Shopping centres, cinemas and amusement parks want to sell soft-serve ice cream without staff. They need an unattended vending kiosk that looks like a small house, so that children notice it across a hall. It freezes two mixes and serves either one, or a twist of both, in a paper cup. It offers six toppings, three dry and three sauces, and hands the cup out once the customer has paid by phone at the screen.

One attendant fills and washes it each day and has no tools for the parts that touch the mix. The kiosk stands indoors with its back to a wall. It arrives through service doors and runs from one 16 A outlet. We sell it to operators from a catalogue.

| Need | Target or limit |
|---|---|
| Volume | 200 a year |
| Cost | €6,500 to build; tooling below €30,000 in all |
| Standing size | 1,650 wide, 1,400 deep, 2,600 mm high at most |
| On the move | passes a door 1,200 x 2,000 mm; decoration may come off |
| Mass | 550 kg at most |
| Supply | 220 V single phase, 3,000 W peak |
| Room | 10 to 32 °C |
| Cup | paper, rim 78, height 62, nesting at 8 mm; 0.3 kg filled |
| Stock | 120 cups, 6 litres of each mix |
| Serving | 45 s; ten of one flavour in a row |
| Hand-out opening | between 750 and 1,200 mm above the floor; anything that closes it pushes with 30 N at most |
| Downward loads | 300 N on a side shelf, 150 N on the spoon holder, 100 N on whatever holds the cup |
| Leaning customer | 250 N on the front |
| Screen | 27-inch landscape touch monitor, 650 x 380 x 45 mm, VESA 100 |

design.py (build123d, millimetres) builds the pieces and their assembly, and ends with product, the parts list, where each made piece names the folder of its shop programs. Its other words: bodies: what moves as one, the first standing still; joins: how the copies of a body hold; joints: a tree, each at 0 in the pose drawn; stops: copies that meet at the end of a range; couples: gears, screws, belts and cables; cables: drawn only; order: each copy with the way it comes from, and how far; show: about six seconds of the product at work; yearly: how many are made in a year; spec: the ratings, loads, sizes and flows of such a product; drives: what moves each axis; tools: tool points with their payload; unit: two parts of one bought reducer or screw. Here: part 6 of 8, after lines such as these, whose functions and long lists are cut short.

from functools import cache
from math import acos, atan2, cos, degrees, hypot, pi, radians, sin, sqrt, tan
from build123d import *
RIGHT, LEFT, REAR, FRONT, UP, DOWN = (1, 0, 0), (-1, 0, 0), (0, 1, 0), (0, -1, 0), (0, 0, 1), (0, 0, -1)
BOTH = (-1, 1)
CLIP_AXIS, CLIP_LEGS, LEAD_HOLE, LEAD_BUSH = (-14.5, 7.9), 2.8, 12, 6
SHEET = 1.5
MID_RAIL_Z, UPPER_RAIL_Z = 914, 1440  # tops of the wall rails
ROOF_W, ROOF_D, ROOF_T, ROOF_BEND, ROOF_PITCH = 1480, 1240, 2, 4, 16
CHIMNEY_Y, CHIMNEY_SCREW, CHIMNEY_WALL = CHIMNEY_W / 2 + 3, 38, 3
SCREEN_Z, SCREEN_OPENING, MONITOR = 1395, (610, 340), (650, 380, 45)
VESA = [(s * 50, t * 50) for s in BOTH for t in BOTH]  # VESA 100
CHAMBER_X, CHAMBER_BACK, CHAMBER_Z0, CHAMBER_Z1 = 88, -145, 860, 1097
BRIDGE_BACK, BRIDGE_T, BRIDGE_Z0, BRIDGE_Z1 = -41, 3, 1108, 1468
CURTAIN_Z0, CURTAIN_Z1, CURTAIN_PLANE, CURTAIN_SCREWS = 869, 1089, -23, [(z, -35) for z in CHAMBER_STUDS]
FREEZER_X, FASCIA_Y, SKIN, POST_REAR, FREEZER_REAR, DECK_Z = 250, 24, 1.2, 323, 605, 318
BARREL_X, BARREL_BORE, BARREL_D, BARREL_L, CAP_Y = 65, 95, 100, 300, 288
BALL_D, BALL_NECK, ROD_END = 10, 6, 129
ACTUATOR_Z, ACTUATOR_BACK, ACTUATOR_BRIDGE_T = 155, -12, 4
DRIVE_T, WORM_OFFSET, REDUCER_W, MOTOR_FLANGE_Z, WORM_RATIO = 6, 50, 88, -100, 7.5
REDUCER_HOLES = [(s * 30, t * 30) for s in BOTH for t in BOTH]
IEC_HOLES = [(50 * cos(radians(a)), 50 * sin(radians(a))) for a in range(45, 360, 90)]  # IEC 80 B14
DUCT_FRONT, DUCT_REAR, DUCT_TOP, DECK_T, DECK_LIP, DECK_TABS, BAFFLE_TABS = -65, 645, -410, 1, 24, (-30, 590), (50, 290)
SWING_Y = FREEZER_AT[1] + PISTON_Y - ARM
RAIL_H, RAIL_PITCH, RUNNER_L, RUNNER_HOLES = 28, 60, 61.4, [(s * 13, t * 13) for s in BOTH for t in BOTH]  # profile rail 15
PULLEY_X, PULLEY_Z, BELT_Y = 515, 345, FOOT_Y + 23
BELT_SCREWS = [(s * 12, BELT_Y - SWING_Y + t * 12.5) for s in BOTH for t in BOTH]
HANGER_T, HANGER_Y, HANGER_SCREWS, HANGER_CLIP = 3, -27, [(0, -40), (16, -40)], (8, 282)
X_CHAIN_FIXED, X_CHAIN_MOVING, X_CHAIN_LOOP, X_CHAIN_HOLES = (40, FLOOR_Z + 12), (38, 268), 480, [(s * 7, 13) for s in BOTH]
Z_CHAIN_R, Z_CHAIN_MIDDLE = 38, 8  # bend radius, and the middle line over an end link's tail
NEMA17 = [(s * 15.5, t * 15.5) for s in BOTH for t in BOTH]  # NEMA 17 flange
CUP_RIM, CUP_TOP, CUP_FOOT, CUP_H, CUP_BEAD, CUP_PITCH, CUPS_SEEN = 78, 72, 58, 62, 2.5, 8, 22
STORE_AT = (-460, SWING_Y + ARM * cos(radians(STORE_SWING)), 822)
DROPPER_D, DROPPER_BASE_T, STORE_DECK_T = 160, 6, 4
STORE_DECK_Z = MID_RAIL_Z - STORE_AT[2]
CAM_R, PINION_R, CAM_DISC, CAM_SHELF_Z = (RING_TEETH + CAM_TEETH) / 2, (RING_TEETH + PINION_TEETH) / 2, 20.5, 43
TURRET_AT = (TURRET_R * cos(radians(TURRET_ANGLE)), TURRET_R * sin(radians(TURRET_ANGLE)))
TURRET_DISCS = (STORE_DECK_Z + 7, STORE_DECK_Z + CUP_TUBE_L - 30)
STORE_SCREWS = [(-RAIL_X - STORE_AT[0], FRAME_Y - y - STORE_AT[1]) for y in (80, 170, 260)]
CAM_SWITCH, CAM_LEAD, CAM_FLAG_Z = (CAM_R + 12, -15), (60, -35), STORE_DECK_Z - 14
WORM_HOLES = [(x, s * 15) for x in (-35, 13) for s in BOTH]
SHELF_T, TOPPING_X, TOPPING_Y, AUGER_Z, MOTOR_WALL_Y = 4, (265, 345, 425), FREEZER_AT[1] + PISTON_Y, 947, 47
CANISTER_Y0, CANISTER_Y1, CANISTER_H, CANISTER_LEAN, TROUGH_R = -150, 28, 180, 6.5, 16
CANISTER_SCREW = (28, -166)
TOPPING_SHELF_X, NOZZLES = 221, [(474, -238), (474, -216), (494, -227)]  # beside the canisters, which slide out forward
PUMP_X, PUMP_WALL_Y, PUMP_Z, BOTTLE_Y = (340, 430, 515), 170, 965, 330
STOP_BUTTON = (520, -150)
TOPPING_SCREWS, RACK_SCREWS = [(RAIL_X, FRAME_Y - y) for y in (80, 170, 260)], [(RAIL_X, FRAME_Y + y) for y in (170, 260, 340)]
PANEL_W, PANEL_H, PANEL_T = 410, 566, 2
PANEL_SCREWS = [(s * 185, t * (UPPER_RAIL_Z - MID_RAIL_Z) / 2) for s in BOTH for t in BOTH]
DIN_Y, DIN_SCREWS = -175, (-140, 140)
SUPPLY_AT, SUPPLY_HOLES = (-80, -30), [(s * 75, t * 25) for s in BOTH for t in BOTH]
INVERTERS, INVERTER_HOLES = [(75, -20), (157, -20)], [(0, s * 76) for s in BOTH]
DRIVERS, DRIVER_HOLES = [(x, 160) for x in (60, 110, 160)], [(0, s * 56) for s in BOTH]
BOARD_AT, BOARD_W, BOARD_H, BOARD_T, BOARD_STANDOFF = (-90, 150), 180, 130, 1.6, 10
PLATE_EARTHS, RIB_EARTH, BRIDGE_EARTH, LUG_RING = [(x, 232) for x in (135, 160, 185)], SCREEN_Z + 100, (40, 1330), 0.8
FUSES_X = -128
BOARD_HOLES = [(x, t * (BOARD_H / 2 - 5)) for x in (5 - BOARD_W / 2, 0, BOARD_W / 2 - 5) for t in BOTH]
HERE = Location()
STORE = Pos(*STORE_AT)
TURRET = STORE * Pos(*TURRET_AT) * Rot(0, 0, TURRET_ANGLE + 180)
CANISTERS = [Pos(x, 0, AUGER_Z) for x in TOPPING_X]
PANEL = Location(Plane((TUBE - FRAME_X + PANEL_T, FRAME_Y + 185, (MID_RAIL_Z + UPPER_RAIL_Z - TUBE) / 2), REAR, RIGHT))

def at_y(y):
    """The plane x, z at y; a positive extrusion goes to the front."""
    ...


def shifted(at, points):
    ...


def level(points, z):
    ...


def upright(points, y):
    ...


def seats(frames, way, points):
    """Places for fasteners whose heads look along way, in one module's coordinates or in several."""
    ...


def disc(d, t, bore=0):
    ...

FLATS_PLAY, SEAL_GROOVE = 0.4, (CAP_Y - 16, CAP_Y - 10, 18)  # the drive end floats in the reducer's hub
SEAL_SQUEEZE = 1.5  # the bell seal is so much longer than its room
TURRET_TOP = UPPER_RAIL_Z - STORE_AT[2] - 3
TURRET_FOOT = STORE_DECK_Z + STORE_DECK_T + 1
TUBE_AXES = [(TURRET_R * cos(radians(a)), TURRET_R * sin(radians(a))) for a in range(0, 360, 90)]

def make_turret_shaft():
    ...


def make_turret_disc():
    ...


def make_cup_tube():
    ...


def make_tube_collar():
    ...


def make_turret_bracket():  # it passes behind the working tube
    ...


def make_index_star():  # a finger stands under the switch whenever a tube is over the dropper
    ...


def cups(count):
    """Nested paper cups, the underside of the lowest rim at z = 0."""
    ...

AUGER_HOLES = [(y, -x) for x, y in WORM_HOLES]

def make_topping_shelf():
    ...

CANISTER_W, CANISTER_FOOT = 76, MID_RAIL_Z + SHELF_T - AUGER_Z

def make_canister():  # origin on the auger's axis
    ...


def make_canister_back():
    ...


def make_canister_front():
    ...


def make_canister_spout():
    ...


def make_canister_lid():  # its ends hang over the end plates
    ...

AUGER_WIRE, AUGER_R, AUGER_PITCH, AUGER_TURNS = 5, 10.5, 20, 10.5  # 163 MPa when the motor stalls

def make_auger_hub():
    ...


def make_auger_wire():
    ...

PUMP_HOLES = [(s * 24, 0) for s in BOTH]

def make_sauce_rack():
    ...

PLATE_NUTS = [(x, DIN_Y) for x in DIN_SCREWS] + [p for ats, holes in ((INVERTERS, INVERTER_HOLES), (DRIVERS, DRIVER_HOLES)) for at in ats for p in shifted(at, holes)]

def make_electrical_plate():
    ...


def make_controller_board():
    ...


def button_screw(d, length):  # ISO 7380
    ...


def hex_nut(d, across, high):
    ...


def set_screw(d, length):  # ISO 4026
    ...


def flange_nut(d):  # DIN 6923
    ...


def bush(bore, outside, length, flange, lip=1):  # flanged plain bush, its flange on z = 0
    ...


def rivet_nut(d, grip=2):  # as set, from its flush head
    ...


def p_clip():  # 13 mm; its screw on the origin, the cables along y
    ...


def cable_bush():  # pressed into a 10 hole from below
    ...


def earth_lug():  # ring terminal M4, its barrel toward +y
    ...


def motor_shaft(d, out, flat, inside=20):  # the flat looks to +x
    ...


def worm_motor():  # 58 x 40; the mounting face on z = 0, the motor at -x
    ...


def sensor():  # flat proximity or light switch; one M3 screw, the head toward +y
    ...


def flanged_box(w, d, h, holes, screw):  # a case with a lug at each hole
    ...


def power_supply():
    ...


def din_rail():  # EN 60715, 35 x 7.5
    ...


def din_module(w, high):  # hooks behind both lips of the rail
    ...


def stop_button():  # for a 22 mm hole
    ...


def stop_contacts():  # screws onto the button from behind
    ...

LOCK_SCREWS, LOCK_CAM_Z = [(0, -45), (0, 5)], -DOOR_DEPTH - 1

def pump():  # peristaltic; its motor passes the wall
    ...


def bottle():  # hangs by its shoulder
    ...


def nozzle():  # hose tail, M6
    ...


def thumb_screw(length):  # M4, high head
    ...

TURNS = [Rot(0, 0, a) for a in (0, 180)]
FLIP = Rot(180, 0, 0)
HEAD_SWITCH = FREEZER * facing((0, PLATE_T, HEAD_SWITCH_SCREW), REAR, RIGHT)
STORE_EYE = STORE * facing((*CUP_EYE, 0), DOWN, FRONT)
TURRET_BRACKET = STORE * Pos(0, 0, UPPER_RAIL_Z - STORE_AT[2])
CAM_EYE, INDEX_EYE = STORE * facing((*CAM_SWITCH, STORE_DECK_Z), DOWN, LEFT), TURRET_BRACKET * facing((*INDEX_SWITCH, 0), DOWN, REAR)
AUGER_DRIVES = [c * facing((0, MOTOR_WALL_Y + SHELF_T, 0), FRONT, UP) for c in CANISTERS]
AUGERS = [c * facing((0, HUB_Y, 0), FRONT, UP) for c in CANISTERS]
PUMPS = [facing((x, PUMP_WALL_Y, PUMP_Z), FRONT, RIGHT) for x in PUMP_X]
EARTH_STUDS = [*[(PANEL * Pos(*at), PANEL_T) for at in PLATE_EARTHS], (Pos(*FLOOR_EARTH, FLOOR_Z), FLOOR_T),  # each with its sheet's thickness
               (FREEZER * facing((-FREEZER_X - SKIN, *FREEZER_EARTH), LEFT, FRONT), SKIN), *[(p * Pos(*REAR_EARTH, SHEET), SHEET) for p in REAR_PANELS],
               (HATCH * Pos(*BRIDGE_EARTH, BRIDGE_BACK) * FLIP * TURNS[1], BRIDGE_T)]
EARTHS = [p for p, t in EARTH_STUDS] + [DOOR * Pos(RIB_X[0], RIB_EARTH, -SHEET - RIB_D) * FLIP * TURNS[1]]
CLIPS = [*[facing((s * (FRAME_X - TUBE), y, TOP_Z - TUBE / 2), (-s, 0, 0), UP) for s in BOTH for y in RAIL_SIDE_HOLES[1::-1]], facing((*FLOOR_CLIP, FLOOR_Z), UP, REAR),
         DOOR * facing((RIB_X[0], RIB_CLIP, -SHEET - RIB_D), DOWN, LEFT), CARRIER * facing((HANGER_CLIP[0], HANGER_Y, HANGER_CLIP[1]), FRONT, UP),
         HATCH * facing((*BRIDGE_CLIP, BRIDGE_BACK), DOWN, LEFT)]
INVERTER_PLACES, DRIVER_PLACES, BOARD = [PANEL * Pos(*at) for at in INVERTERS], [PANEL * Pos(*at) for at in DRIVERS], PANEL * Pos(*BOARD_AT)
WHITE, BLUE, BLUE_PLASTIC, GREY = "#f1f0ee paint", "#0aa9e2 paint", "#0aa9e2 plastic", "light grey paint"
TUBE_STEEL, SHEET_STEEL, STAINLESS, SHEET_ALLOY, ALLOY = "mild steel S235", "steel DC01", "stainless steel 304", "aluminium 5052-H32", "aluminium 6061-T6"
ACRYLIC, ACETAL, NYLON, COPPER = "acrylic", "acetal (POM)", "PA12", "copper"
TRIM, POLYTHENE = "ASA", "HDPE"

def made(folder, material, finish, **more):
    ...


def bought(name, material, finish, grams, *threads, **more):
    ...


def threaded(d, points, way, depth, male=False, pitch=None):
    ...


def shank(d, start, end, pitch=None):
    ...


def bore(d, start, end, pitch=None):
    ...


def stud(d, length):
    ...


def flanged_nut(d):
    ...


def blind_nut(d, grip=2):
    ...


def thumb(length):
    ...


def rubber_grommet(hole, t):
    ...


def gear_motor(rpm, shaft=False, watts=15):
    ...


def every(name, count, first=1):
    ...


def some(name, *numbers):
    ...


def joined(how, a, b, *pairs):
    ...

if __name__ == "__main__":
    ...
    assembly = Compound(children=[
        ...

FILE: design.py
        STORE_EYE * sensor(),  # Cup eye-1
        STORE_EYE * Pos(0, 0, 3) * button_screw(3, 8),  # Long sensor screw-5
        CAM_EYE * sensor(),  # Cam switch-1
        CAM_EYE * Pos(0, 0, 3) * button_screw(3, 6),  # Sensor screw-9
        STORE * Pos(*CAM_LEAD) * cable_bush(),  # Cable bush-1
        INDEX_EYE * sensor(),  # Index switch-1
        INDEX_EYE * Pos(0, 0, 3) * button_screw(3, 6),  # Sensor screw-10
        HEAD_SWITCH * sensor(),  # Head switch-1
        HEAD_SWITCH * Pos(0, 0, 3) * button_screw(3, 6),  # Sensor screw-11
        *[p * button_screw(5, 16) for p in seats(STORE, UP, level(STORE_SCREWS, STORE_DECK_Z + STORE_DECK_T))],  # Store screw
        TURRET * Pos(0, 0, TURRET_FOOT - 1) * bush(8, 10, 5, 15),  # Turret bush-1
        TURRET_BRACKET * make_turret_bracket(),  # Turret bracket-1
        *[p * button_screw(5, 16) for p in seats(TURRET_BRACKET, UP, level(STORE_SCREWS, SHELF_T))],  # Store screw
        TURRET_BRACKET * Pos(*TURRET_AT, SHELF_T) * FLIP * worm_motor(),  # Turret motor-1
        *[p * button_screw(4, 8) for p in seats(TURRET_BRACKET, DOWN, level(shifted(TURRET_AT, WORM_HOLES), 0))],  # Turret motor screw
        TURRET * Pos(0, 0, UPPER_RAIL_Z - STORE_AT[2] + SHELF_T) * FLIP * motor_shaft(8, 15, 1),  # Turret motor shaft-1
        TURRET * make_turret_shaft(),  # Turret shaft-1
        *[p * set_screw(4, 5) for p in seats(TURRET, RIGHT, [(8, 0, TURRET_TOP - 5)])],  # Turret shaft screw
        *[TURRET * Pos(0, 0, z) * make_turret_disc() for z in TURRET_DISCS],  # Turret disc
        STORE * Pos(*TURRET_AT, TURRET_TOP - 10) * make_index_star(),  # Index star-1
        *[TURRET * Pos(x, y, TURRET_FOOT + 0.5) * make_cup_tube() for x, y in TUBE_AXES],  # Cup tube
        *[TURRET * Pos(x, y, TURRET_DISCS[0] + 2) * make_tube_collar() for x, y in TUBE_AXES],  # Tube collar
        STORE * Pos(0, 0, CAM_SHELF_Z) * cups(CUPS_SEEN),  # Cup stack-1
        HERE * make_topping_shelf(),  # Topping shelf-1
        HERE * make_sauce_rack(),  # Sauce rack-1
        *[p * button_screw(5, 16) for p in seats(HERE, UP, level(TOPPING_SCREWS + RACK_SCREWS, MID_RAIL_Z + SHELF_T))],  # Topping shelf screw
        *[p * TURNS[1] * worm_motor() for p in AUGER_DRIVES],  # Auger motor
        *[p * motor_shaft(8, 15, 1) for p in AUGER_DRIVES],  # Auger motor shaft
        *[p * button_screw(4, 8) for p in seats(CANISTERS, FRONT, upright(AUGER_HOLES, MOTOR_WALL_Y))],  # Auger motor screw
        *[p * make_auger_hub() for p in AUGERS],  # Auger hub
        *[p * Pos(0, 0, 20 + AUGER_WIRE) * make_auger_wire() for p in AUGERS],  # Auger wire
        *[p * set_screw(4, 10) for p in seats(AUGERS, RIGHT, [(13, 0, 6)])],  # Auger screw
        *[p * make_canister() for p in CANISTERS],  # Canister
        *[p * Location(at_y(CANISTER_Y1 + SKIN)) * make_canister_back() for p in CANISTERS],  # Canister back
        *[p * make_canister_front() for p in CANISTERS],  # Canister front
        *[p * Location(at_y(CANISTER_Y0 - SKIN)) * make_canister_spout() for p in CANISTERS],  # Canister spout
        *[p * Pos(0, 0, CANISTER_H + 0.2) * make_canister_lid() for p in CANISTERS],  # Canister lid
        *[p * Pos(*CANISTER_SCREW, CANISTER_FOOT + SKIN) * thumb_screw(8) for p in CANISTERS],  # Canister screw
        *[p * pump() for p in PUMPS],  # Sauce pump
        *[p * button_screw(3, 8) for p in seats(PUMPS, UP, level(PUMP_HOLES, 3))],  # Pump screw
        *[Pos(x, BOTTLE_Y, MID_RAIL_Z + SHELF_T) * bottle() for x in PUMP_X],  # Sauce bottle
        *[Pos(*at, MID_RAIL_Z + SHELF_T) * nozzle() for at in NOZZLES],  # Sauce nozzle
        *[p * hex_nut(6, 10, 5.2) for p in seats(HERE, DOWN, level(NOZZLES, MID_RAIL_Z))],  # Nozzle nut
        Pos(*STOP_BUTTON, MID_RAIL_Z + SHELF_T) * stop_button(),  # Stop button-1
        Pos(*STOP_BUTTON, MID_RAIL_Z) * FLIP * stop_contacts(),  # Stop contacts-1
        PANEL * make_electrical_plate(),  # Electrical plate-1

        *[p * rivet_nut(4) for p in seats(PANEL, DOWN, level(PLATE_NUTS, 0))],  # Plate nut
        *[p * Pos(0, 0, -t) * disc(4, 10) for p, t in EARTH_STUDS],  # Earth stud
        *[p * earth_lug() for p in EARTHS],  # Earth lug
        *[p * Pos(0, 0, LUG_RING) * hex_nut(4, 7, 3.2) for p in EARTHS[:-1]],  # Earth nut
        EARTHS[-1] * Pos(0, 0, LUG_RING) * button_screw(4, 10),  # Earth screw-1
        *[p * p_clip() for p in CLIPS],  # Cable clip
        *[p * Pos(0, 0, CLIP_LEGS) * button_screw(5, 12) for p in CLIPS],  # Clip screw
        *[p * Pos(0, 0, -t) * FLIP * flange_nut(5) for p, t in zip(CLIPS[6:], (HANGER_T, BRIDGE_T))],  # Clip nut
        *[p * button_screw(5, 12) for p in seats(PANEL, UP, level(PANEL_SCREWS, 0))],  # Plate screw
        PANEL * Pos(*SUPPLY_AT) * power_supply(),  # Power supply-1
        *[p * button_screw(4, 6) for p in seats(PANEL, DOWN, level(shifted(SUPPLY_AT, SUPPLY_HOLES), -PANEL_T))],  # Supply screw
        *[p * flanged_box(72, 136, 120, INVERTER_HOLES, 4) for p in INVERTER_PLACES],  # Inverter
        *[p * button_screw(4, 12) for p in seats(INVERTER_PLACES, UP, level(INVERTER_HOLES, 3))],  # Module screw
        *[p * flanged_box(34, 90, 76, DRIVER_HOLES, 4) for p in DRIVER_PLACES],  # Stepper driver
        *[p * button_screw(4, 12) for p in seats(DRIVER_PLACES, UP, level(DRIVER_HOLES, 3))],  # Module screw
        *[p * disc(4.2, PANEL_T + BOARD_STANDOFF, 3) for p in seats(BOARD, UP, level(BOARD_HOLES, -PANEL_T))],  # Standoff
        BOARD * Pos(0, 0, BOARD_STANDOFF) * make_controller_board(),  # Controller board-1
        *[p * button_screw(3, 6) for p in seats(BOARD, UP, level(BOARD_HOLES, BOARD_STANDOFF + BOARD_T))],  # Board screw
        PANEL * Pos(0, DIN_Y) * din_rail(),  # Top-hat rail-1
        *[p * button_screw(4, 10) for p in seats(PANEL, UP, [(x, DIN_Y, 1) for x in DIN_SCREWS])],  # Top-hat screw
        PANEL * Pos(100, DIN_Y) * din_module(72, 44),  # Terminals-1
        *[PANEL * Pos(x, DIN_Y) * din_module(36, 66) for x in (0, -42, -84, 42)],  # Contactor
        PANEL * Pos(FUSES_X, DIN_Y) * din_module(48, 52),  # Fuse block-1
    ])

product = {
    "name": "House-shaped soft-serve vending kiosk",
    "yearly": 200,
    "pieces": {
        # Frame, panels and plinth
        "Caster plate": made("caster_plate", TUBE_STEEL, WHITE),
        "Front upright": made("front_upright", TUBE_STEEL, WHITE),
        "Rear upright": made("rear_upright", TUBE_STEEL, WHITE),
        "Cross tube": made("cross_tube", TUBE_STEEL, WHITE),
        "Wall rail": made("wall_rail", TUBE_STEEL, WHITE),
        "Bearer": made("bearer", TUBE_STEEL, WHITE),
        "Floor": made("floor", SHEET_STEEL, WHITE),
        "Sill": made("sill", SHEET_STEEL, WHITE),
        "Door stop": made("door_stop", TUBE_STEEL, WHITE),
        "Chain trough": made("chain_trough", SHEET_STEEL, WHITE),
        "Frame lug": made("frame_lug", TUBE_STEEL, WHITE),
        "Side panel": made("side_panel", SHEET_STEEL, WHITE),
        "Floor stud": {"bought": "STUD M8x18"},
        "Frame nut": blind_nut(5),
        "Bearer nut": blind_nut(6),
        "Switch nut": blind_nut(3),
        "Plinth band": made("plinth_band", SHEET_STEEL, BLUE),
        "Plinth cap": made("plinth_cap", SHEET_STEEL, BLUE),
        "Plinth tab": made("plinth_tab", TUBE_STEEL, BLUE),
        "Plinth screw": {"bought": "ISO7380 M5x16"},
        "Plinth bearer": made("plinth_bearer", TUBE_STEEL, BLUE),
        "Panel screw": {"bought": "ISO7380 M5x12"},
        "Caster": bought("levelling caster, plate 90, wheel 63, 250 kg", "aluminium", "#d9d2bd paint", 850, threaded(12, [(8, 0, 14)], UP, 24, pitch=1.75)),
        "Caster wheel": bought("levelling caster, plate 90, wheel 63, 250 kg", "PA6", "black plastic", 110),
        "Caster pad": bought("levelling caster, plate 90, wheel 63, 250 kg", "steel", "black paint", 120, shank(12, 14, 40, 1.75)),
        "Caster dial": bought("levelling caster, plate 90, wheel 63, 250 kg", "PA6", "#c8401e plastic", 15),
        "Caster screw": {"bought": "ISO4762 M8x16"},
        "Lower rear panel": made("lower_rear_panel", SHEET_STEEL, WHITE),
        "Upper rear panel": made("upper_rear_panel", SHEET_STEEL, WHITE),
        "Vent mesh": bought("insect mesh 1 mm, stainless, 766 x 170, with a self-adhesive edge", "stainless steel 304", "stainless steel", 90),
        "Electrics mesh": bought("insect mesh 1 mm, stainless, 136 x 170, with a self-adhesive edge", "stainless steel 304", "stainless steel", 16),
        "Rear screw": bought("tamper-proof button screw M5 x 12, pin-Torx, stainless", "stainless steel 304", "stainless steel", 2.6, shank(5, -12, 0)),
        "Cable gland": bought("cable gland M20 x 1.5 with cord grip, 6 to 12 mm", "PA6", "black plastic", 10, shank(20, -10, 0, 1.5)),
        "Gland nut": bought("lock nut M20 x 1.5, nylon", "PA6", "black plastic", 2, bore(20, 0, 6, 1.5)),
        "Mains plug": bought("mains plug 250 V 16 A with earth", "PVC", "black plastic", 45),
        # Side light boxes and shelves
        "Side rim": made("side_rim", SHEET_STEEL, BLUE),
        "Side rim band": made("side_rim_band", SHEET_STEEL, BLUE),
        "Side rim stud": stud(5, 30),
        "Side opal": made("side_opal", ACRYLIC, "#bfe9f5 plastic"),
        "Side light": bought("LED light panel 614 x 714, 24 V 18 W", "PS", "white plastic", 1900),
        "Rim spacer": made("rim_spacer", TUBE_STEEL, "zinc steel"),
        "Flange nut": flanged_nut(5),
        "Shelf": made("shelf", SHEET_STEEL, BLUE),
        "Shelf end": made("shelf_end", SHEET_STEEL, BLUE),
        "Shelf back": made("shelf_back", SHEET_STEEL, BLUE),
        "Shelf stud": stud(5, 12),
        # Ledge, header, roof and signs
        "Ledge plate": made("ledge_plate", SHEET_STEEL, WHITE),
        "Ledge band": made("ledge_band", SHEET_STEEL, WHITE),
        "Ledge ring": made("ledge_ring", SHEET_STEEL, WHITE),
        "Header front": made("header_front", SHEET_STEEL, WHITE),
        "Header back": made("header_back", SHEET_STEEL, WHITE),
        "Cornice band": made("cornice_band", SHEET_STEEL, WHITE),
        "Ledge screw": {"bought": "ISO7380 M5x12"},
        "Header rim": made("header_rim", SHEET_STEEL, BLUE),
        "Header rim band": made("header_rim_band", SHEET_STEEL, BLUE),
        "Header stud": stud(5, 30),
        "Header opal": made("header_opal", ACRYLIC, "white plastic"),
        "Header light": bought("LED light panel 1102 x 138, 24 V 12 W", "PS", "white plastic", 700),
        "Roof": made("roof", SHEET_ALLOY, BLUE),
        "Barge board": made("barge_board", SHEET_ALLOY, BLUE),
        "Gable": made("gable", SHEET_ALLOY, BLUE),
        "Cresting": made("cresting", SHEET_ALLOY, BLUE),
        "Sign post": made("sign_post", ALLOY, BLUE),
        "Sign drum": made("sign_drum", SHEET_ALLOY, BLUE),
        "Sign back": made("sign_back", SHEET_ALLOY, BLUE),
        "Sign light": bought("round LED light panel 280, 24 V 8 W", "PS", "white plastic", 260),
        "Sign face": made("sign_face", ACRYLIC, "#2fb6c6 plastic"),
        "Sign ring": made("sign_ring", ACRYLIC, "#0aa9e2 plastic"),
        "Chimney": made("chimney", POLYTHENE, BLUE_PLASTIC),
        "Chimney nut": blind_nut(4, CHIMNEY_WALL),
        "Chimney screw": {"bought": "ISO7380 M4x12"},
        "Letter foot": made("letter_foot", SHEET_ALLOY, WHITE),
        "Roof nut": blind_nut(4),
        "Letter screw": {"bought": "ISO7380 M4x12"},
        "Letter board": made("letter_board", ACRYLIC, "#c9f7fb plastic"),
        "Left character": made("left_character", ACRYLIC, "white plastic"),
        "Middle character": made("middle_character", ACRYLIC, "white plastic"),
        "Right character": made("right_character", ACRYLIC, "white plastic"),
        "Big dot": made("big_dot", ACRYLIC, "white plastic"),
        "Small dot": made("small_dot", ACRYLIC, "white plastic"),
        "Letter light": bought("LED back light 370 x 60, 24 V 10 W", "PS", "white plastic", 110),
        "Gable nut": blind_nut(4),
        "Gable screw": {"bought": "ISO7380 M4x10"},
        "Ceiling grommet": rubber_grommet(25, SHEET),
        "Roof grommet": rubber_grommet(25, ROOF_T),
        "Post liner": bought("silicone sleeve 10 x 7, 44 long", "silicone", "black rubber", 2),
        # Main door
        "Main door": made("main_door", SHEET_STEEL, WHITE),
        "Main door cap": made("main_door_cap", SHEET_STEEL, WHITE),
        "Door rib": made("door_rib", TUBE_STEEL, WHITE),
        "Door lug": made("door_lug", TUBE_STEEL, WHITE),
        "Pivot bush": bought("flanged plain bush 10 x 12 x 10, flange 18, plastic", "acetal", "black plastic", 1),
        "Pivot screw": bought("pivot screw with a shoulder 10 x 12 and thread M8 x 10, class 12.9", "steel", "blackened steel", 20, shank(8, -22, -12)),
        "Door frame": made("door_frame", SHEET_STEEL, BLUE),
        "Door frame band": made("door_frame_band", SHEET_STEEL, BLUE),
        "Door frame stud": stud(5, 30),
        "Frame spacer": made("frame_spacer", TUBE_STEEL, "zinc steel"),
        "Glass": bought("toughened glass 652 x 892 x 5", "glass", "clear", 7270),
        "Setting block": bought("glazing block 80 x 20.5 x 10", "rubber EPDM", "black rubber", 20),
        "Graphic panel": made("graphic_panel", ACRYLIC, "#35cbe0 plastic"),
        "Graphic light": bought("LED light panel 638 x 493, 24 V 15 W", "PS", "white plastic", 1200),
        "Touchscreen": bought("open-frame touch monitor 27 inch, VESA 100, 24 V 35 W", "steel", "#38c6ee plastic", 6800, threaded(4, level(VESA, -MONITOR[2]), UP, 8)),
        "Screen bracket": made("screen_bracket", SHEET_STEEL, GREY),
        "Screen screw": {"bought": "ISO7380 M4x8"},
        "Rib nut": blind_nut(4),
        "Bracket screw": {"bought": "ISO7380 M4x10"},
        "Computer stud": stud(5, 12),
        "Computer": bought("fanless Android computer with 4G modem, 24 V 12 W", "aluminium", "black paint", 520),
        "Lock": bought("flush swing-handle cabinet lock 136 x 32, with detents", "zinc", "chrome", 240, threaded(4, level(LOCK_SCREWS, -20), UP, 10)),
        "Lock handle": bought("flush swing-handle cabinet lock 136 x 32, with detents", "zinc", "chrome", 95, bore(4, LOCK_CAM_Z - 3, LOCK_CAM_Z + 9)),
        "Lock cover": bought("clamp cover for a swing-handle lock", "steel", "zinc steel", 110),
        "Lock screw": {"bought": "ISO7380 M4x10"},
        "Lock cam": bought("lock cam 42, square 7", "steel", "zinc steel", 19),
        "Lock cam screw": {"bought": "ISO7380 M4x8"},
        "Door buffer": bought("self-adhesive rubber buffer 16 x 3", "rubber", "black rubber", 1),
        "Door switch": bought("magnetic door switch with two contacts, 24 V, flat, with lead and plug", "PBT", "black plastic", 12),
        "Door switch screw": {"bought": "ISO7380 M3x10"},
        "Door magnet": {"bought": "MAGNET 12x25"},
        # Side door and hatch
        "Side door": made("side_door", SHEET_STEEL, WHITE),
        "Side door cap": made("side_door_cap", SHEET_STEEL, WHITE),
        "Bolt case": bought("weld-on spring bolt 8 x 100, with a rest for its knob", "steel", "zinc steel", 130),
        "Bolt": bought("weld-on spring bolt 8 x 100, with a rest for its knob", "steel", "zinc steel", 45),
        "Instruction panel": made("instruction_panel", ACRYLIC, "#1c86dc plastic"),
        "Hatch surround": made("hatch_surround", TRIM, BLUE_PLASTIC),
        "Spoon tray": made("spoon_tray", TRIM, BLUE_PLASTIC),
        "Hatch screw": {"bought": "TAPPING 4.2x13"},
        "Stud strip": made("stud_strip", SHEET_STEEL, WHITE),
        "Guide stud": {"bought": "STUD M5x20"},
        "Left guide": made("left_guide", ACETAL, "white plastic"),
        "Right guide": made("right_guide", ACETAL, "white plastic"),
        "Shutter": made("shutter", ACRYLIC, "#1478cc plastic"),
        "Shutter edge": bought("soft edge strip 8 x 4, 176 long, self-adhesive", "silicone", "#1478cc plastic", 6),
        "Shutter magnet": bought("coded switch magnet 12 x 12", "PBT", "black plastic", 6),
        "Shutter clamp": made("shutter_clamp", NYLON, "white plastic"),
        "Shutter screw": {"bought": "TAPPING 2.9x13"},
        "Chamber": made("chamber", STAINLESS, "stainless steel"),
        "Chamber floor": made("chamber_floor", STAINLESS, "stainless steel"),
        "Chamber top": made("chamber_top", STAINLESS, "stainless steel"),
        "Hatch beam": bought("reflex light switch, 24 V, flat, with lead and plug", "PBT", "black plastic", 12),
        "Long sensor screw": {"bought": "ISO7380 M3x8"},
        "Sensor nut": {"bought": "ISO4032 M3"},
        "Curtain sender": bought("light curtain sender, 220 high, beams 10 apart, 24 V, with lead and plug", "aluminium", "black paint", 70, threaded(3, [(-CHAMBER_X, *at) for at in CURTAIN_SCREWS], LEFT, 6)),
        "Curtain receiver": bought("light curtain receiver, 220 high, beams 10 apart, 24 V, with lead and plug", "aluminium", "black paint", 70, threaded(3, [(CHAMBER_X, *at) for at in CURTAIN_SCREWS], RIGHT, 6)),
        "Sensor screw": {"bought": "ISO7380 M3x6"},
        "Shutter bridge": made("shutter_bridge", STAINLESS, "stainless steel"),
        "Shutter motor": gear_motor(100),
        "Shutter motor shaft": gear_motor(100, True),
        "Shutter motor screw": {"bought": "ISO7380 M4x8"},
        "Shutter clutch": bought("timing pulley GT2, 30 teeth, on a friction clutch set to 0.2 N m, bore 8", "steel", "steel", 30, threaded(3, [(4, 0, 3.5)], RIGHT, 4)),
        "Shutter pulley": bought("timing pulley GT2, 30 teeth, on a friction clutch set to 0.2 N m, bore 8", "aluminium", "aluminium", 4),
        "Shutter pulley screw": {"bought": "ISO4026 M3x5"},
        "Shutter idler stud": bought("idler pulley GT2, 30 teeth, with ball bearings, on an M5 stud", "steel", "steel", 9, shank(5, -9, 0)),
        "Shutter idler": bought("idler pulley GT2, 30 teeth, with ball bearings, on an M5 stud", "aluminium", "aluminium", 8),
        "Shutter idler nut": flanged_nut(5),
        "Shutter belt": bought("timing belt GT2, 674 x 6", "rubber", "black rubber", 6, flexible=True),
        "Shutter switch": bought("reflex light switch, 24 V, flat, with lead and plug", "PBT", "black plastic", 12),
        "Shutter interlock": bought("coded magnetic safety switch, 24 V, flat, with lead and plug", "PBT", "black plastic", 12),
        "Shutter buffer": bought("nylon stop 8 x 14 with stud M3 x 6", "PA6", "black plastic", 1, shank(3, -6, 0)),
        # Freezer
        "Skid": made("skid", STAINLESS, "stainless steel"),
        "Freezer post": made("freezer_post", STAINLESS, "stainless steel"),
        "Bulkhead": made("bulkhead", STAINLESS, "stainless steel"),
        "Front plate": made("front_plate", STAINLESS, "stainless steel"),
        "Head stud": bought("weld stud M8 x 30, ISO 13918 PT, stainless A2", "stainless steel 304", "stainless steel", 12, shank(8, 2, 30)),
        "Cylinder": made("cylinder", STAINLESS, "stainless steel"),
        "Cylinder cap": made("cylinder_cap", STAINLESS, "stainless steel"),
        "Feed tube": made("feed_tube", STAINLESS, "stainless steel"),
        "Evaporator coil": made("evaporator_coil", COPPER, "copper"),
        "Valve block": bought("twin solenoid valve with expansion orifices, R404A, 24 V 2 x 8 W", "brass", "brass", 1300),
        "Accumulator": bought("suction accumulator 44 x 270, two inlets", "copper", "copper", 520),
        "Suction line": made("suction_line", COPPER, "copper"),
        "Liquid line": made("liquid_line", COPPER, "copper"),
        "Freezing unit": bought("air-cooled condensing unit 2 hp, R404A, 220 V 1400 W, with fan guard, pressure switch and thermal cut-out", "steel", "black paint", 9500),
        "Freezing unit compressor": bought("air-cooled condensing unit 2 hp, R404A, 220 V 1400 W, with fan guard, pressure switch and thermal cut-out", "steel", "black paint", 22000),
        "Freezing unit suction pipe": bought("air-cooled condensing unit 2 hp, R404A, 220 V 1400 W, with fan guard, pressure switch and thermal cut-out", "copper", "copper", 60),
        "Freezing unit drier": bought("air-cooled condensing unit 2 hp, R404A, 220 V 1400 W, with fan guard, pressure switch and thermal cut-out", "copper", "copper", 190),
        "Freezing unit screw": {"bought": "ISO4762 M8x10"},
        "Machine deck": made("machine_deck", STAINLESS, "stainless steel"),
        "Freezer baffle": made("freezer_baffle", STAINLESS, "stainless steel"),
        "Freezer gasket": bought("self-adhesive foam strip 12 x 11, 1250 long", "foam", "black rubber", 16),
        "Inlet nut": blind_nut(4, DECK_T),
        "Inlet panel": made("inlet_panel", SHEET_ALLOY, "aluminium"),
        "Cover screw": thumb(10),
        "Suction lagging": bought("closed-cell insulating tape, wound 9 thick", "foam", "black rubber", 35, flexible=True),
        "Left hopper": made("left_hopper", STAINLESS, "stainless steel"),
        "Right hopper": made("right_hopper", STAINLESS, "stainless steel"),
        "Hopper end": made("hopper_end", STAINLESS, "stainless steel"),
        "Hopper coil": made("hopper_coil", COPPER, "copper"),
        "Top deck": made("top_deck", STAINLESS, "stainless steel"),
        "Deck nut": blind_nut(4),
        "Barrel foam": bought("two-part polyurethane foam resin, 40 kg a cubic metre", "foam", "#e6d9a8 plastic", 430),
        "Hopper foam": bought("two-part polyurethane foam resin, 40 kg a cubic metre", "foam", "#e6d9a8 plastic", 380),
        "Shaft bush": bought("wrapped composite bush 20 x 23 x 20", "bronze", "bronze", 15),
        "Shaft seal": bought(f"beater bell seal 17.4 x 40 x {CAP_Y - SEAL_GROOVE[0] + SEAL_SQUEEZE}, food-grade silicone", "silicone", "white rubber", 7),
        "Drive plate": made("drive_plate", STAINLESS, "stainless steel"),
        "Reducer": bought("worm reducer size 50, 7.5 to 1, IEC 80 B14 input, spigot 50, hollow output with two flats", "aluminium", "#3f6fb0 paint", 2300, *[threaded(8, upright(REDUCER_HOLES, s * REDUCER_W / 2), (0, -s, 0), 12) for s in BOTH]),
        "Worm wheel": bought("worm reducer size 50, 7.5 to 1, IEC 80 B14 input, spigot 50, hollow output with two flats", "bronze", "bronze", 900),
        "Worm": bought("worm reducer size 50, 7.5 to 1, IEC 80 B14 input, spigot 50, hollow output with two flats", "steel", "steel", 380),
        "Reducer screw": {"bought": "ISO4762 M8x16"},
        "Beater motor": bought("three-phase motor IEC 80 B14, 0.75 kW, 4 poles, 230 V, with thermal switch", "aluminium", "#3f6fb0 paint", 9070, threaded(6, level(IEC_HOLES, 0), DOWN, 12)),
        "Beater motor shaft": bought("three-phase motor IEC 80 B14, 0.75 kW, 4 poles, 230 V, with thermal switch", "steel", "steel", 430),
        "Beater motor bolt": {"bought": "ISO4017 M6x20"},
        "Drive plate screw": {"bought": "ISO4762 M5x12"},
        "Beater shaft": made("beater_shaft", STAINLESS, "stainless steel"),
        "Spider": made("spider", STAINLESS, "stainless steel"),
        "Beater helix": made("beater_helix", STAINLESS, "stainless steel"),
        "Flight": made("flight", STAINLESS, "stainless steel"),
        "Scraper": made("scraper", ACETAL, "white plastic"),
        "Fascia": made("fascia", STAINLESS, "stainless steel"),
        "Head surround": made("head_surround", STAINLESS, "chrome"),
        "Fascia screw": {"bought": "ISO7380 M5x10"},
        "Spout eye": bought("reflex light switch, 24 V, flat, with lead and plug", "PBT", "black plastic", 12),
        "Freezer side": made("freezer_side", STAINLESS, "stainless steel"),
        "Freezer side screw": {"bought": "ISO7380 M5x8"},
        "Freezer grommet": rubber_grommet(40, SKIN),
        "Hold-down screw": {"bought": "ISO4762 M6x25"},
        "Head": made("head", ACRYLIC, "clear"),
        "Head ring": {"bought": "ORING 101x4", "material": "silicone", "finish": "white rubber"},
        "Head bush": bought("flanged plain bush 12 x 14 x 9, flange 20, food-grade plastic", "acetal", "white plastic", 1),
        "Spout": made("spout", ACETAL, "white plastic"),
        "Head switch": bought("coded magnetic safety switch, 24 V, flat, sealed, makes at 10 mm, with lead and plug", "PBT", "black plastic", 12),
        "Hand nut": bought("star grip 32, M8, stainless", "stainless steel 304", "stainless steel", 55, bore(8, 0, 15)),
        "Piston": made("piston", ACETAL, "white plastic"),
        "Piston ring": {"bought": "ORING 23x3", "material": "silicone", "finish": "white rubber"},
        "Nose ring": {"bought": "ORING 19x3", "material": "silicone", "finish": "white rubber"},
        "Actuator bridge": made("actuator_bridge", STAINLESS, "stainless steel"),
        "Bridge screw": {"bought": "ISO7380 M5x12"},
        "Draw actuator": bought("linear actuator 24 V 20 W, 300 N, stroke 25, with end switches", "aluminium", "aluminium", 420),
        "Draw rod": bought("linear actuator 24 V 20 W, 300 N, stroke 25, with end switches", "stainless steel 304", "stainless steel", 40, bore(6, ROD_END - ACTUATOR_Z, ROD_END - ACTUATOR_Z + 12)),
        "Actuator screw": {"bought": "ISO7380 M4x8"},
        "Piston pin": bought("ball stud 10, M6 x 10, stainless", "stainless steel 304", "stainless steel", 10, shank(6, 0, 10)),
        "Console": made("console", STAINLESS, "stainless steel"),
        "Console end": made("console_end", STAINLESS, "stainless steel"),
        "Key panel": bought("freezer control panel with two readouts and 16 keys, self-adhesive, 24 V 3 W", "PC", "#4a3f48 plastic", 380),
        "Readout": bought("freezer control panel with two readouts and 16 keys, self-adhesive, 24 V 3 W", "PC", "#2c3550 plastic", 20),
        "Key": bought("freezer control panel with two readouts and 16 keys, self-adhesive, 24 V 3 W", "PC", "#d9748a plastic", 0.6),
        "Console plug": bought("snap-in hole plug 12, head 15.5", "PA6", "black plastic", 0.7, flexible=True),
        "Air tube": made("air_tube", ACETAL, "white plastic"),
        "Hopper lid": made("hopper_lid", STAINLESS, "stainless steel"),
        "Level probe": bought("level probe with thermistor, 150 long", "stainless steel 304", "stainless steel", 35),
        "Probe screw": {"bought": "ISO4762 M4x20"},
        "Hopper unit": bought("air-cooled condensing unit 3/7 hp, R404A, 220 V 320 W, with fan guard, capillary and thermal cut-out", "steel", "black paint", 3600),
        "Hopper unit compressor": bought("air-cooled condensing unit 3/7 hp, R404A, 220 V 320 W, with fan guard, capillary and thermal cut-out", "steel", "black paint", 7800),
        "Hopper unit suction pipe": bought("air-cooled condensing unit 3/7 hp, R404A, 220 V 320 W, with fan guard, capillary and thermal cut-out", "copper", "copper", 25),
        "Hopper unit drier": bought("air-cooled condensing unit 3/7 hp, R404A, 220 V 320 W, with fan guard, capillary and thermal cut-out", "copper", "copper", 170),
        "Foot nut": flanged_nut(8),
        "Duct": made("duct", SHEET_ALLOY, "aluminium"),
        "Duct front": made("duct_front", SHEET_ALLOY, "aluminium"),
        "Duct baffle": made("duct_baffle", SHEET_ALLOY, "aluminium"),
        "Duct gasket": bought("self-adhesive foam strip 12 x 11, 770 long", "foam", "black rubber", 10),
        "Lead grommet": rubber_grommet(40, SHEET),
        "Drip tray": made("drip_tray", STAINLESS, "stainless steel"),
        "Drip tray end": made("drip_tray_end", STAINLESS, "stainless steel"),
        "Drain": made("drain", STAINLESS, "stainless steel"),
        "Bin stand": made("bin_stand", SHEET_ALLOY, "aluminium"),
        "Bin guide": made("bin_guide", SHEET_ALLOY, "aluminium"),
        "Bin switch": bought("capacitive level switch, 24 V, flat, with lead and plug", "PBT", "black plastic", 12),
        "Waste bin": bought("waste pan GN 1/3 x 150, 5.5 litres", "PP", "grey plastic", 300),
        # Cup carrier
        "Beam": made("beam", ALLOY, "aluminium"),
        "Idler foot": made("idler_foot", TUBE_STEEL, GREY),
        "Motor foot": made("motor_foot", TUBE_STEEL, GREY),
        "Foot screw": {"bought": "ISO4762 M5x12"},
        "Beam rail": bought("profile rail and carriage 15, standard, rail 910", "bearing steel", "steel", 1320),
        "Beam runner": bought("profile rail and carriage 15, standard, rail 910", "bearing steel", "steel", 180, threaded(4, level(RUNNER_HOLES, RAIL_H), DOWN, 5)),
        "Rail screw": {"bought": "ISO4762 M4x16"},
        "Beam buffer": bought("polyurethane stop 15 x 20 with stud M4 x 10", "TPU", "black plastic", 6, shank(4, -10, 0)),
        "Carriage motor": bought("closed-loop stepper motor NEMA 23 x 76, 1.9 N m, 2.8 A, with encoder", "steel", "black paint", 1180),
        "Carriage motor shaft": bought("closed-loop stepper motor NEMA 23 x 76, 1.9 N m, 2.8 A, with encoder", "steel", "steel", 20),
        "Carriage motor screw": {"bought": "ISO4762 M5x10"},
        "Carriage pulley": bought("timing pulley HTD 5M, 20 teeth, bore 8", "aluminium", "aluminium", 45, threaded(4, [(4, 0, 4)], RIGHT, 7.5)),
        "Carriage pulley screw": {"bought": "ISO4026 M4x8"},
        "Carriage idler stud": bought("idler pulley HTD 5M, 20 teeth, with ball bearings, on an M8 stud", "steel", "steel", 36, shank(8, -14, 0)),
        "Carriage idler": bought("idler pulley HTD 5M, 20 teeth, with ball bearings, on an M8 stud", "aluminium", "aluminium", 45),
        "Carriage idler nut": flanged_nut(8),
        "Carriage belt": bought("timing belt HTD 5M, 2160 x 15", "rubber", "black rubber", 115, flexible=True),
        "Carriage home": bought("inductive home switch, range 4 mm, 24 V, flat, with lead and plug", "PBT", "black plastic", 12),
        "Saddle": made("saddle", ALLOY, "aluminium"),
        "Saddle screw": {"bought": "ISO4762 M4x12"},
        "Belt block": made("belt_block", ALLOY, "aluminium"),
        "Belt plate": bought("clamp plate for timing belt HTD 5M x 15", "steel", "zinc steel", 55, threaded(4, level(shifted((0, SWING_Y - BELT_Y), BELT_SCREWS), 0), UP, 6)),
        "Belt screw": {"bought": "ISO4762 M4x20"},
        "Column": made("column", ALLOY, "aluminium"),
        "Column screw": {"bought": "ISO4762 M5x16"},
        "Column rail": bought("profile rail and carriage 15, standard, rail 300", "bearing steel", "steel", 435),
        "Column runner": bought("profile rail and carriage 15, standard, rail 300", "bearing steel", "steel", 180, threaded(4, level(RUNNER_HOLES, RAIL_H), DOWN, 5)),
        "Lift buffer": bought("polyurethane stop 15 x 20 with stud M4 x 10", "TPU", "black plastic", 6, shank(4, -10, 0)),
        "Cable hanger": made("cable_hanger", STAINLESS, "stainless steel"),
        "Hanger screw": {"bought": "ISO4762 M5x10"},
        "Lift home": bought("inductive home switch, range 4 mm, 24 V, flat, with lead and plug", "PBT", "black plastic", 12),
        "Lift motor": bought("lead screw stepper motor NEMA 23 x 56, 1.2 N m, 2.8 A, with encoder, Tr12 x 3 screw and nut", "steel", "black paint", 740),
        "Lead screw": bought("lead screw stepper motor NEMA 23 x 56, 1.2 N m, 2.8 A, with encoder, Tr12 x 3 screw and nut", "stainless steel 304", "steel", 380),
        "Lead nut": bought("lead screw stepper motor NEMA 23 x 56, 1.2 N m, 2.8 A, with encoder, Tr12 x 3 screw and nut", "bronze", "bronze", 70, threaded(4, [(0, s * 14, 0) for s in BOTH], DOWN, 6)),
        "Lift motor screw": {"bought": "ISO4762 M5x12"},
        "Column cap": made("column_cap", ALLOY, "aluminium"),
        "Screw bush": bought("flanged plain bush 8 x 10 x 9, flange 15, plastic", "acetal", "black plastic", 0.6),
        "Slider": made("slider", ALLOY, "aluminium"),
        "Slider screw": {"bought": "ISO4762 M4x60"},
        "Lead nut screw": {"bought": "ISO4762 M4x12"},
        "Swing bearing": {"bought": "BEARING 6001"},
        "Swing bearing ring": {"bought": "BEARING 6001"},
        "Swing motor": bought("closed-loop stepper motor NEMA 17 x 40, 0.55 N m, 1.7 A, with encoder", "steel", "black paint", 330, threaded(3, level(NEMA17, 0), DOWN, 4.5)),
        "Swing motor shaft": bought("closed-loop stepper motor NEMA 17 x 40, 0.55 N m, 1.7 A, with encoder", "steel", "steel", 8),
        "Swing motor screw": {"bought": "ISO4762 M3x12"},
        "Swing motor pulley": bought("timing pulley GT2, 20 teeth, bore 5", "aluminium", "aluminium", 6, threaded(3, [(2.5, 0, 3.5)], RIGHT, 4.5)),
        "Swing motor pulley screw": {"bought": "ISO4026 M3x5"},
        "Swing belt": bought("timing belt GT2, 200 x 6", "rubber", "black rubber", 2, flexible=True),
        "Drip cover": made("drip_cover", STAINLESS, "stainless steel"),
        "Drip cover screw": {"bought": "ISO7380 M3x6"},
        "Chain bracket": made("chain_bracket", STAINLESS, "stainless steel"),
        "Chain screw": {"bought": "ISO7380 M3x8"},
        "Carriage chain end": bought("end link for a drag chain 13 x 18, R48, side mounting", "PA6", "black plastic", 5, threaded(3, level(X_CHAIN_HOLES, 0), UP, 7)),
        "Lift chain end": bought(f"end link for a drag chain 10 x 10, R{Z_CHAIN_R}", "PA6", "black plastic", 3),
        "Swing home": bought("inductive home switch, range 4 mm, 24 V, flat, with lead and plug", "PBT", "black plastic", 12),
        "Swing post": made("swing_post", STAINLESS, "stainless steel"),
        "Cup arm": made("cup_arm", STAINLESS, "stainless steel"),
        "Swing flag": bought("slotted spring pin ISO 8752 4 x 35", "spring steel", "blackened steel", 2),
        "Swing shim": bought("shim ring 12 x 18 x 1, steel, DIN 988", "steel", "steel", 1),
        "Swing pulley": bought("timing pulley GT2, 60 teeth, bore 12", "aluminium", "aluminium", 30, threaded(4, [(6, 0, 3.5)], RIGHT, 7)),
        "Swing pulley screw": {"bought": "ISO4026 M4x6"},
        "Cup": bought("paper cup 78 x 62", "card", "#bfe9f5 plastic", 6, prop=True),
        # Cup store
        "Partition": made("partition", SHEET_STEEL, "#8fd3f4 paint"),
        "Partition screw": {"bought": "ISO7380 M5x12"},
        "Partition grommet": rubber_grommet(25, SHEET),
        "Partition nut": blind_nut(4, SHEET),
        "Module screw": {"bought": "ISO7380 M4x12"},
        "Service key": bought("key switch 22 mm, two positions, key held when on", "PA6", "chrome", 50, shank(22, -18, -2, 1)),
        "Service contacts": bought("contact block 1 NO, 24 V 6 A, with ring nut", "PA6", "black plastic", 40, bore(22, 0, 17, 1)),
        "Electrics hood": made("electrics_hood", SHEET_ALLOY, "aluminium"),
        "Store deck": made("store_deck", STAINLESS, "stainless steel"),
        "Dropper post": made("dropper_post", STAINLESS, "stainless steel"),
        "Dropper shell": made("dropper_shell", STAINLESS, "stainless steel"),
        "Dropper base": made("dropper_base", STAINLESS, "stainless steel"),
        "Cup sleeve": made("cup_sleeve", ACETAL, "white plastic"),
        "Ring gear": made("ring_gear", ALLOY, "aluminium"),
        "Cup cam": made("cup_cam", NYLON, "white plastic"),
        "Release motor": gear_motor(30, watts=6),
        "Release motor shaft": gear_motor(30, True, 6),
        "Release motor screw": {"bought": "ISO10642 M4x10"},
        "Dropper pinion": made("dropper_pinion", STAINLESS, "stainless steel"),
        "Pinion screw": {"bought": "ISO4026 M4x6"},
        "Store screw": {"bought": "ISO7380 M5x16"},
        "Cup eye": bought("reflex light switch, 24 V, flat, with lead and plug", "PBT", "black plastic", 12),
        "Cam switch": bought("reflex light switch, 24 V, flat, with lead and plug", "PBT", "black plastic", 12),
        "Cable bush": bought("push-in cable bush 7 x 6 for a 10 hole", "rubber", "black rubber", 0.5),
        "Index switch": bought("reflex light switch, 24 V, flat, with lead and plug", "PBT", "black plastic", 12),
        "Turret bush": bought("flanged plain bush 8 x 10 x 5, flange 15, plastic", "acetal", "black plastic", 0.4),
        "Turret bracket": made("turret_bracket", STAINLESS, "stainless steel"),
        "Turret motor": gear_motor(10),
        "Turret motor screw": {"bought": "ISO7380 M4x8"},
        "Turret motor shaft": gear_motor(10, True),
        "Turret shaft": made("turret_shaft", STAINLESS, "stainless steel"),
        "Turret shaft screw": {"bought": "ISO4026 M4x5"},
        "Turret disc": made("turret_disc", STAINLESS, "stainless steel"),
        "Index star": made("index_star", STAINLESS, "stainless steel"),
        "Cup tube": made("cup_tube", ACRYLIC, "clear"),
        "Tube collar": made("tube_collar", ACRYLIC, "clear"),
        "Cup stack": bought("paper cups 78 x 62, a stack of 22", "card", "#8fdcf0 plastic", 130, prop=True),
        # Toppings
        "Topping shelf": made("topping_shelf", STAINLESS, "stainless steel"),
        "Sauce rack": made("sauce_rack", STAINLESS, "stainless steel"),
        "Topping shelf screw": {"bought": "ISO7380 M5x16"},
        "Auger motor": gear_motor(60),
        "Auger motor shaft": gear_motor(60, True),
        "Auger motor screw": {"bought": "ISO7380 M4x8"},
        "Auger hub": made("auger_hub", STAINLESS, "stainless steel"),
        "Auger wire": made("auger_wire", STAINLESS, "stainless steel"),
        "Auger screw": {"bought": "ISO4026 M4x10"},
        "Canister": made("canister", STAINLESS, "stainless steel"),
        "Canister back": made("canister_back", STAINLESS, "stainless steel"),
        "Canister front": made("canister_front", STAINLESS, "stainless steel"),
        "Canister spout": made("canister_spout", STAINLESS, "stainless steel"),
        "Canister lid": made("canister_lid", STAINLESS, "stainless steel"),
        "Canister screw": thumb(8),
        "Sauce pump": bought("peristaltic pump 24 V 5 W, 100 ml a minute", "ABS", "white plastic", 110),
        "Pump screw": {"bought": "ISO7380 M3x8"},
        "Sauce bottle": bought("sauce bottle 1 litre", "HDPE", "white plastic", 90),
        "Sauce nozzle": bought("hose tail 5, M6, stainless", "stainless steel 304", "stainless steel", 7, shank(6, -14, 0)),
        "Nozzle nut": {"bought": "ISO4032 M6"},
        "Stop button": bought("emergency stop button 22 mm, mushroom 40", "PA6", "#c0281e plastic", 35, shank(22, -18, -2, 1)),
        "Stop contacts": bought("contact block 2 NC, 24 V 6 A, with ring nut", "PA6", "black plastic", 40, bore(22, 0, 17, 1)),
        # Electrical plate
        "Electrical plate": made("electrical_plate", "galvanised steel DX51D", "zinc steel"),
        "Plate nut": blind_nut(4),
        "Earth stud": {"bought": "STUD M4x10"},
        "Earth lug": bought("earth lug M4, serrated ring terminal for 2.5 mm2", "copper", "zinc steel", 1),
        "Earth nut": {"bought": "ISO4032 M4"},
        "Earth screw": {"bought": "ISO7380 M4x10"},
        "Cable clip": bought("cable clamp for a bundle of 13 mm, P shape, nylon, for M5", "PA6", "black plastic", 1.4),
        "Clip screw": {"bought": "ISO7380 M5x12"},
        "Clip nut": flanged_nut(5),
        "Plate screw": {"bought": "ISO7380 M5x12"},
        "Power supply": bought("enclosed power supply 24 V 14.6 A, 350 W, with fuse, fan and terminal cover", "aluminium", "aluminium", 760, threaded(4, level(SUPPLY_HOLES, 0), UP, 4.5)),
        "Supply screw": {"bought": "ISO7380 M4x6"},
        "Inverter": bought("inverter 0.75 kW, 220 V single phase in, 4.2 A out, with fan", "ABS", "dark grey plastic", 900),
        "Stepper driver": bought("closed-loop stepper driver 24 V, 5.6 A peak, with a separate logic supply", "aluminium", "black paint", 280),
        "Standoff": {"bought": "STANDOFF M3x12"},
        "Controller board": made("controller_board", "FR4", "green plastic"),
        "Board screw": {"bought": "ISO7380 M3x6"},
        "Top-hat rail": bought("top-hat rail 35 x 7.5 x 310, EN 60715", "steel", "zinc steel", 100),
        "Top-hat screw": {"bought": "ISO7380 M4x10"},
        "Terminals": bought("clip-on terminal block, 12 ways with earth, 32 A", "PA6", "grey plastic", 160),
        "Breaker": bought("residual-current breaker and main switch, 16 A, 30 mA, in a splash-proof box with a flap", "PC", "white plastic", 420),
        "Contactor": bought("clip-on contactor 25 A, four poles, coil 24 V", "PA6", "light grey plastic", 210),
        "Fuse block": bought("clip-on fuse block 24 V, 8 ways, with self-resetting fuses of 1 to 3 A", "PA6", "grey plastic", 110),
    },
    "bodies": {
        "frame": [],
        "main door": ["Frame nut-46", "Main door-1", *every("Main door cap", 2), *every("Door rib", 2), *some("Door lug", 1, 2), *some("Pivot bush", 1, 2),
            "Door frame-1", *every("Door frame band", 2), *every("Door frame stud", 8), *every("Frame spacer", 8), *every("Flange nut", 8, 19), "Glass-1",
            *every("Setting block", 2), "Graphic panel-1", "Graphic light-1", "Touchscreen-1", "Screen bracket-1", *every("Screen screw", 4), *every("Rib nut", 5),
            *every("Bracket screw", 4), *every("Computer stud", 2), "Computer-1", *every("Flange nut", 2, 27), "Lock-1", "Lock cover-1", *every("Lock screw", 2),
            "Door magnet-1", "Earth lug-9", "Earth screw-1", "Cable clip-6", "Clip screw-6"],
        "wheel 1": ["Caster wheel-1"],
        "wheel 2": ["Caster wheel-2"],
        "wheel 3": ["Caster wheel-3"],
        "wheel 4": ["Caster wheel-4"],
        "side door": [*some("Door lug", 3, 4), *some("Pivot bush", 3, 4), "Door magnet-2", "Side door-1", *every("Side door cap", 2), *every("Bolt case", 2),
            "Instruction panel-1", "Hatch surround-1", "Spoon tray-1", *every("Hatch screw", 8), *every("Stud strip", 2), *every("Guide stud", 8), "Left guide-1",
            "Right guide-1", "Chamber-1", "Chamber floor-1", "Chamber top-1", "Hatch beam-1", "Long sensor screw-1", "Sensor nut-1", "Shutter bridge-1",
            *every("Flange nut", 8, 29), "Shutter motor-1", *every("Shutter motor screw", 4), "Shutter idler stud-1", "Shutter idler nut-1", "Shutter belt-1",
            *every("Shutter switch", 2), *every("Sensor screw", 2, 5), *every("Shutter buffer", 2), "Earth stud-8", "Earth lug-8", "Earth nut-8", "Cable clip-8",
            "Clip screw-8", "Clip nut-2", "Curtain sender-1", "Curtain receiver-1", *every("Sensor screw", 4), "Shutter interlock-1", "Sensor screw-7"],
        "lock": ["Lock handle-1", "Lock cam-1", "Lock cam screw-1"],
        "lower bolt": ["Bolt-1"],
        "upper bolt": ["Bolt-2"],
        "shutter": ["Shutter-1", "Shutter edge-1", "Shutter magnet-1", "Shutter clamp-1", *every("Shutter screw", 2)],
        "shutter motor": ["Shutter motor shaft-1", "Shutter clutch-1", "Shutter pulley-1", "Shutter pulley screw-1"],
        "shutter idler": ["Shutter idler-1"],
        "left beater": ["Worm wheel-1", "Beater shaft-1", "Shaft seal-1", *some("Spider", 1, 2, 3), *some("Flight", 1, 2, 3), "Beater helix-1", *some("Scraper", 1, 2)],
        "right beater": ["Worm wheel-2", "Beater shaft-2", "Shaft seal-2", *some("Spider", 4, 5, 6), *some("Flight", 4, 5, 6), "Beater helix-2", *some("Scraper", 3, 4)],
        "left rotor": ["Worm-1", "Beater motor shaft-1"],
        "right rotor": ["Worm-2", "Beater motor shaft-2"],
        "left piston": ["Piston-1", "Piston ring-1", "Nose ring-1", "Draw rod-1", "Piston pin-1"],
        "twist piston": ["Piston-2", "Piston ring-2", "Nose ring-2", "Draw rod-2", "Piston pin-2"],
        "right piston": ["Piston-3", "Piston ring-3", "Nose ring-3", "Draw rod-3", "Piston pin-3"],
        "carriage": ["Beam runner-1", "Saddle-1", *every("Saddle screw", 4), "Belt block-1", "Belt plate-1", *every("Belt screw", 4), "Column-1",
            *every("Column screw", 3), "Column rail-1", *every("Rail screw", 5, 16), *every("Lift buffer", 2), "Cable hanger-1", *every("Hanger screw", 2),
            "Lift home-1", "Long sensor screw-3", "Lift motor-1", *every("Lift motor screw", 4), "Column cap-1", "Screw bush-1", *every("Column screw", 2, 4),
            "Cable clip-7", "Clip screw-7", "Clip nut-1", "Carriage chain end-2", "Lift chain end-1", *some("Chain screw", 5, 6, 7, 8)],
        "carriage motor": ["Carriage motor shaft-1", "Carriage pulley-1", "Carriage pulley screw-1"],
        "carriage idler": ["Carriage idler-1"],
        "lift": ["Column runner-1", "Lead nut-1", "Slider-1", *every("Slider screw", 4), *every("Lead nut screw", 2), *every("Swing bearing", 2), "Swing motor-1",
            *every("Swing motor screw", 4), "Swing belt-1", "Drip cover-1", *every("Drip cover screw", 2), "Swing home-1", "Long sensor screw-4",
            "Chain bracket-1", *every("Chain screw", 2), "Lift chain end-2", *some("Chain screw", 9, 10)],
        "lead screw": ["Lead screw-1"],
        "swing": [*every("Swing bearing ring", 2), "Swing post-1", "Cup arm-1", "Swing flag-1", "Swing shim-1", "Swing pulley-1", "Swing pulley screw-1", "Cup-1"],
        "swing motor": ["Swing motor shaft-1", "Swing motor pulley-1", "Swing motor pulley screw-1"],
        "ring gear": ["Ring gear-1"],
        "cam 1": ["Cup cam-1"],
        "cam 2": ["Cup cam-2"],
        "cam 3": ["Cup cam-3"],
        "cam 4": ["Cup cam-4"],
        "cam 5": ["Cup cam-5"],
        "cam 6": ["Cup cam-6"],
        "cup release": ["Release motor shaft-1", "Dropper pinion-1", "Pinion screw-1"],
        "turret": ["Turret motor shaft-1", "Turret shaft-1", "Turret shaft screw-1", "Index star-1", *every("Turret disc", 2), *every("Cup tube", 4), *every("Tube collar", 4)],
        "cup stack": ["Cup stack-1"],
        "auger 1": ["Auger motor shaft-1", "Auger hub-1", "Auger wire-1", "Auger screw-1"],
        "auger 2": ["Auger motor shaft-2", "Auger hub-2", "Auger wire-2", "Auger screw-2"],
        "auger 3": ["Auger motor shaft-3", "Auger hub-3", "Auger wire-3", "Auger screw-3"],
    },
    "joins": [
        # Frame, plinth, crown and doors: MIG fillets, stitched on sheet; studs by capacitor discharge
        *joined("weld", "Front upright", "Caster plate", (1, 1), (2, 2)),
        *joined("weld", "Rear upright", "Caster plate", (1, 3), (2, 4)),
        *joined("weld", "Cross tube", "Front upright", (1, 1), (1, 2), (3, 1), (3, 2)),
        *joined("weld", "Cross tube", "Rear upright", (2, 1), (2, 2), (4, 1), (4, 2)),
        *joined("weld", "Wall rail", "Front upright", (1, 1), (2, 2), (3, 1), (4, 2), (5, 1), (6, 2), (7, 1)),
        *joined("weld", "Wall rail", "Rear upright", (1, 1), (2, 2), (3, 1), (4, 2), (5, 1), (6, 2), (7, 1)),

        *joined("weld", "Bearer", "Cross tube", (1, 1), (1, 2), (2, 1), (2, 2)),
        *joined("weld", "Floor", "Cross tube", (1, 1), (1, 2)),
        *joined("weld", "Floor", "Bearer", (1, 1), (1, 2)),
        *joined("weld", "Frame lug", "Front upright", (1, 1), (2, 1), (3, 2), (4, 2)),
        *joined("weld", "Side panel", "Front upright", (1, 1), (2, 2)),
        *joined("weld", "Side panel", "Rear upright", (1, 1), (2, 2)),
        *joined("weld", "Plinth band", "Plinth band", (1, 2)),
        *joined("weld", "Plinth band", "Plinth cap", (1, 1), (2, 1)),
        *joined("weld", "Plinth tab", "Plinth band", (1, 1), (2, 2), (3, 1), (4, 2)),
        *joined("weld", "Plinth bearer", "Plinth band", (1, 1), (1, 2), (2, 1), (2, 2)),
        *joined("weld", "Sill", "Floor", (1, 1), (2, 1)),
        *joined("weld", "Door stop", "Floor"),
        *joined("weld", "Door stop", "Sill"),
        *joined("weld", "Chain trough", "Floor"),
        *joined("weld", "Machine deck", "Freezer post", (1, 1), (1, 2), (1, 3), (1, 4)),
        *joined("weld", "Duct front", "Duct"),
        *joined("weld", "Duct baffle", "Duct"),
        *joined("weld", "Bin guide", "Bin stand", (1, 1), (1, 2)),
        *joined("weld", "Index star", "Turret shaft"),
        *joined("weld", "Side rim band", "Side rim", (1, 1), (2, 1), (3, 2), (4, 2)),
        *joined("weld", "Side rim", "Side rim stud", (1, 1), (1, 2), (1, 3), (1, 4), (2, 5), (2, 6), (2, 7), (2, 8)),
        *joined("weld", "Shelf end", "Shelf", (1, 1), (2, 1), (3, 2), (4, 2)),
        *joined("weld", "Shelf back", "Shelf", (1, 1), (2, 2)),
        *joined("weld", "Shelf back", "Shelf stud", (1, 1), (1, 2), (2, 3), (2, 4)),
        *joined("weld", "Ledge band", "Ledge plate", (1, 1), (2, 1)),
        *joined("weld", "Ledge band", "Ledge ring", (1, 1), (2, 1)),
        *joined("weld", "Header front", "Ledge ring", (1, 1), (1, 2)),
        *joined("weld", "Header back", "Ledge ring", (1, 1), (1, 2)),
        *joined("weld", "Cornice band", "Ledge ring", (1, 2), (2, 2)),
        *joined("weld", "Header rim band", "Header rim", (1, 1), (2, 1)),
        *joined("weld", "Header rim", "Header stud", (1, 1), (1, 2), (1, 3), (1, 4), (1, 5), (1, 6)),
        *joined("weld", "Main door cap", "Main door", (1, 1), (2, 1)),
        *joined("weld", "Door rib", "Main door", (1, 1), (2, 1)),
        *joined("weld", "Door lug", "Main door", (1, 1), (2, 1)),
        *joined("weld", "Door lug", "Side door", (3, 1), (4, 1)),
        *joined("weld", "Door frame band", "Door frame", (1, 1), (2, 1)),
        *joined("weld", "Door frame", "Door frame stud", (1, 1), (1, 2), (1, 3), (1, 4), (1, 5), (1, 6), (1, 7), (1, 8)),
        *joined("weld", "Screen bracket", "Computer stud", (1, 1), (1, 2)),
        *joined("weld", "Side door cap", "Side door", (1, 1), (2, 1)),
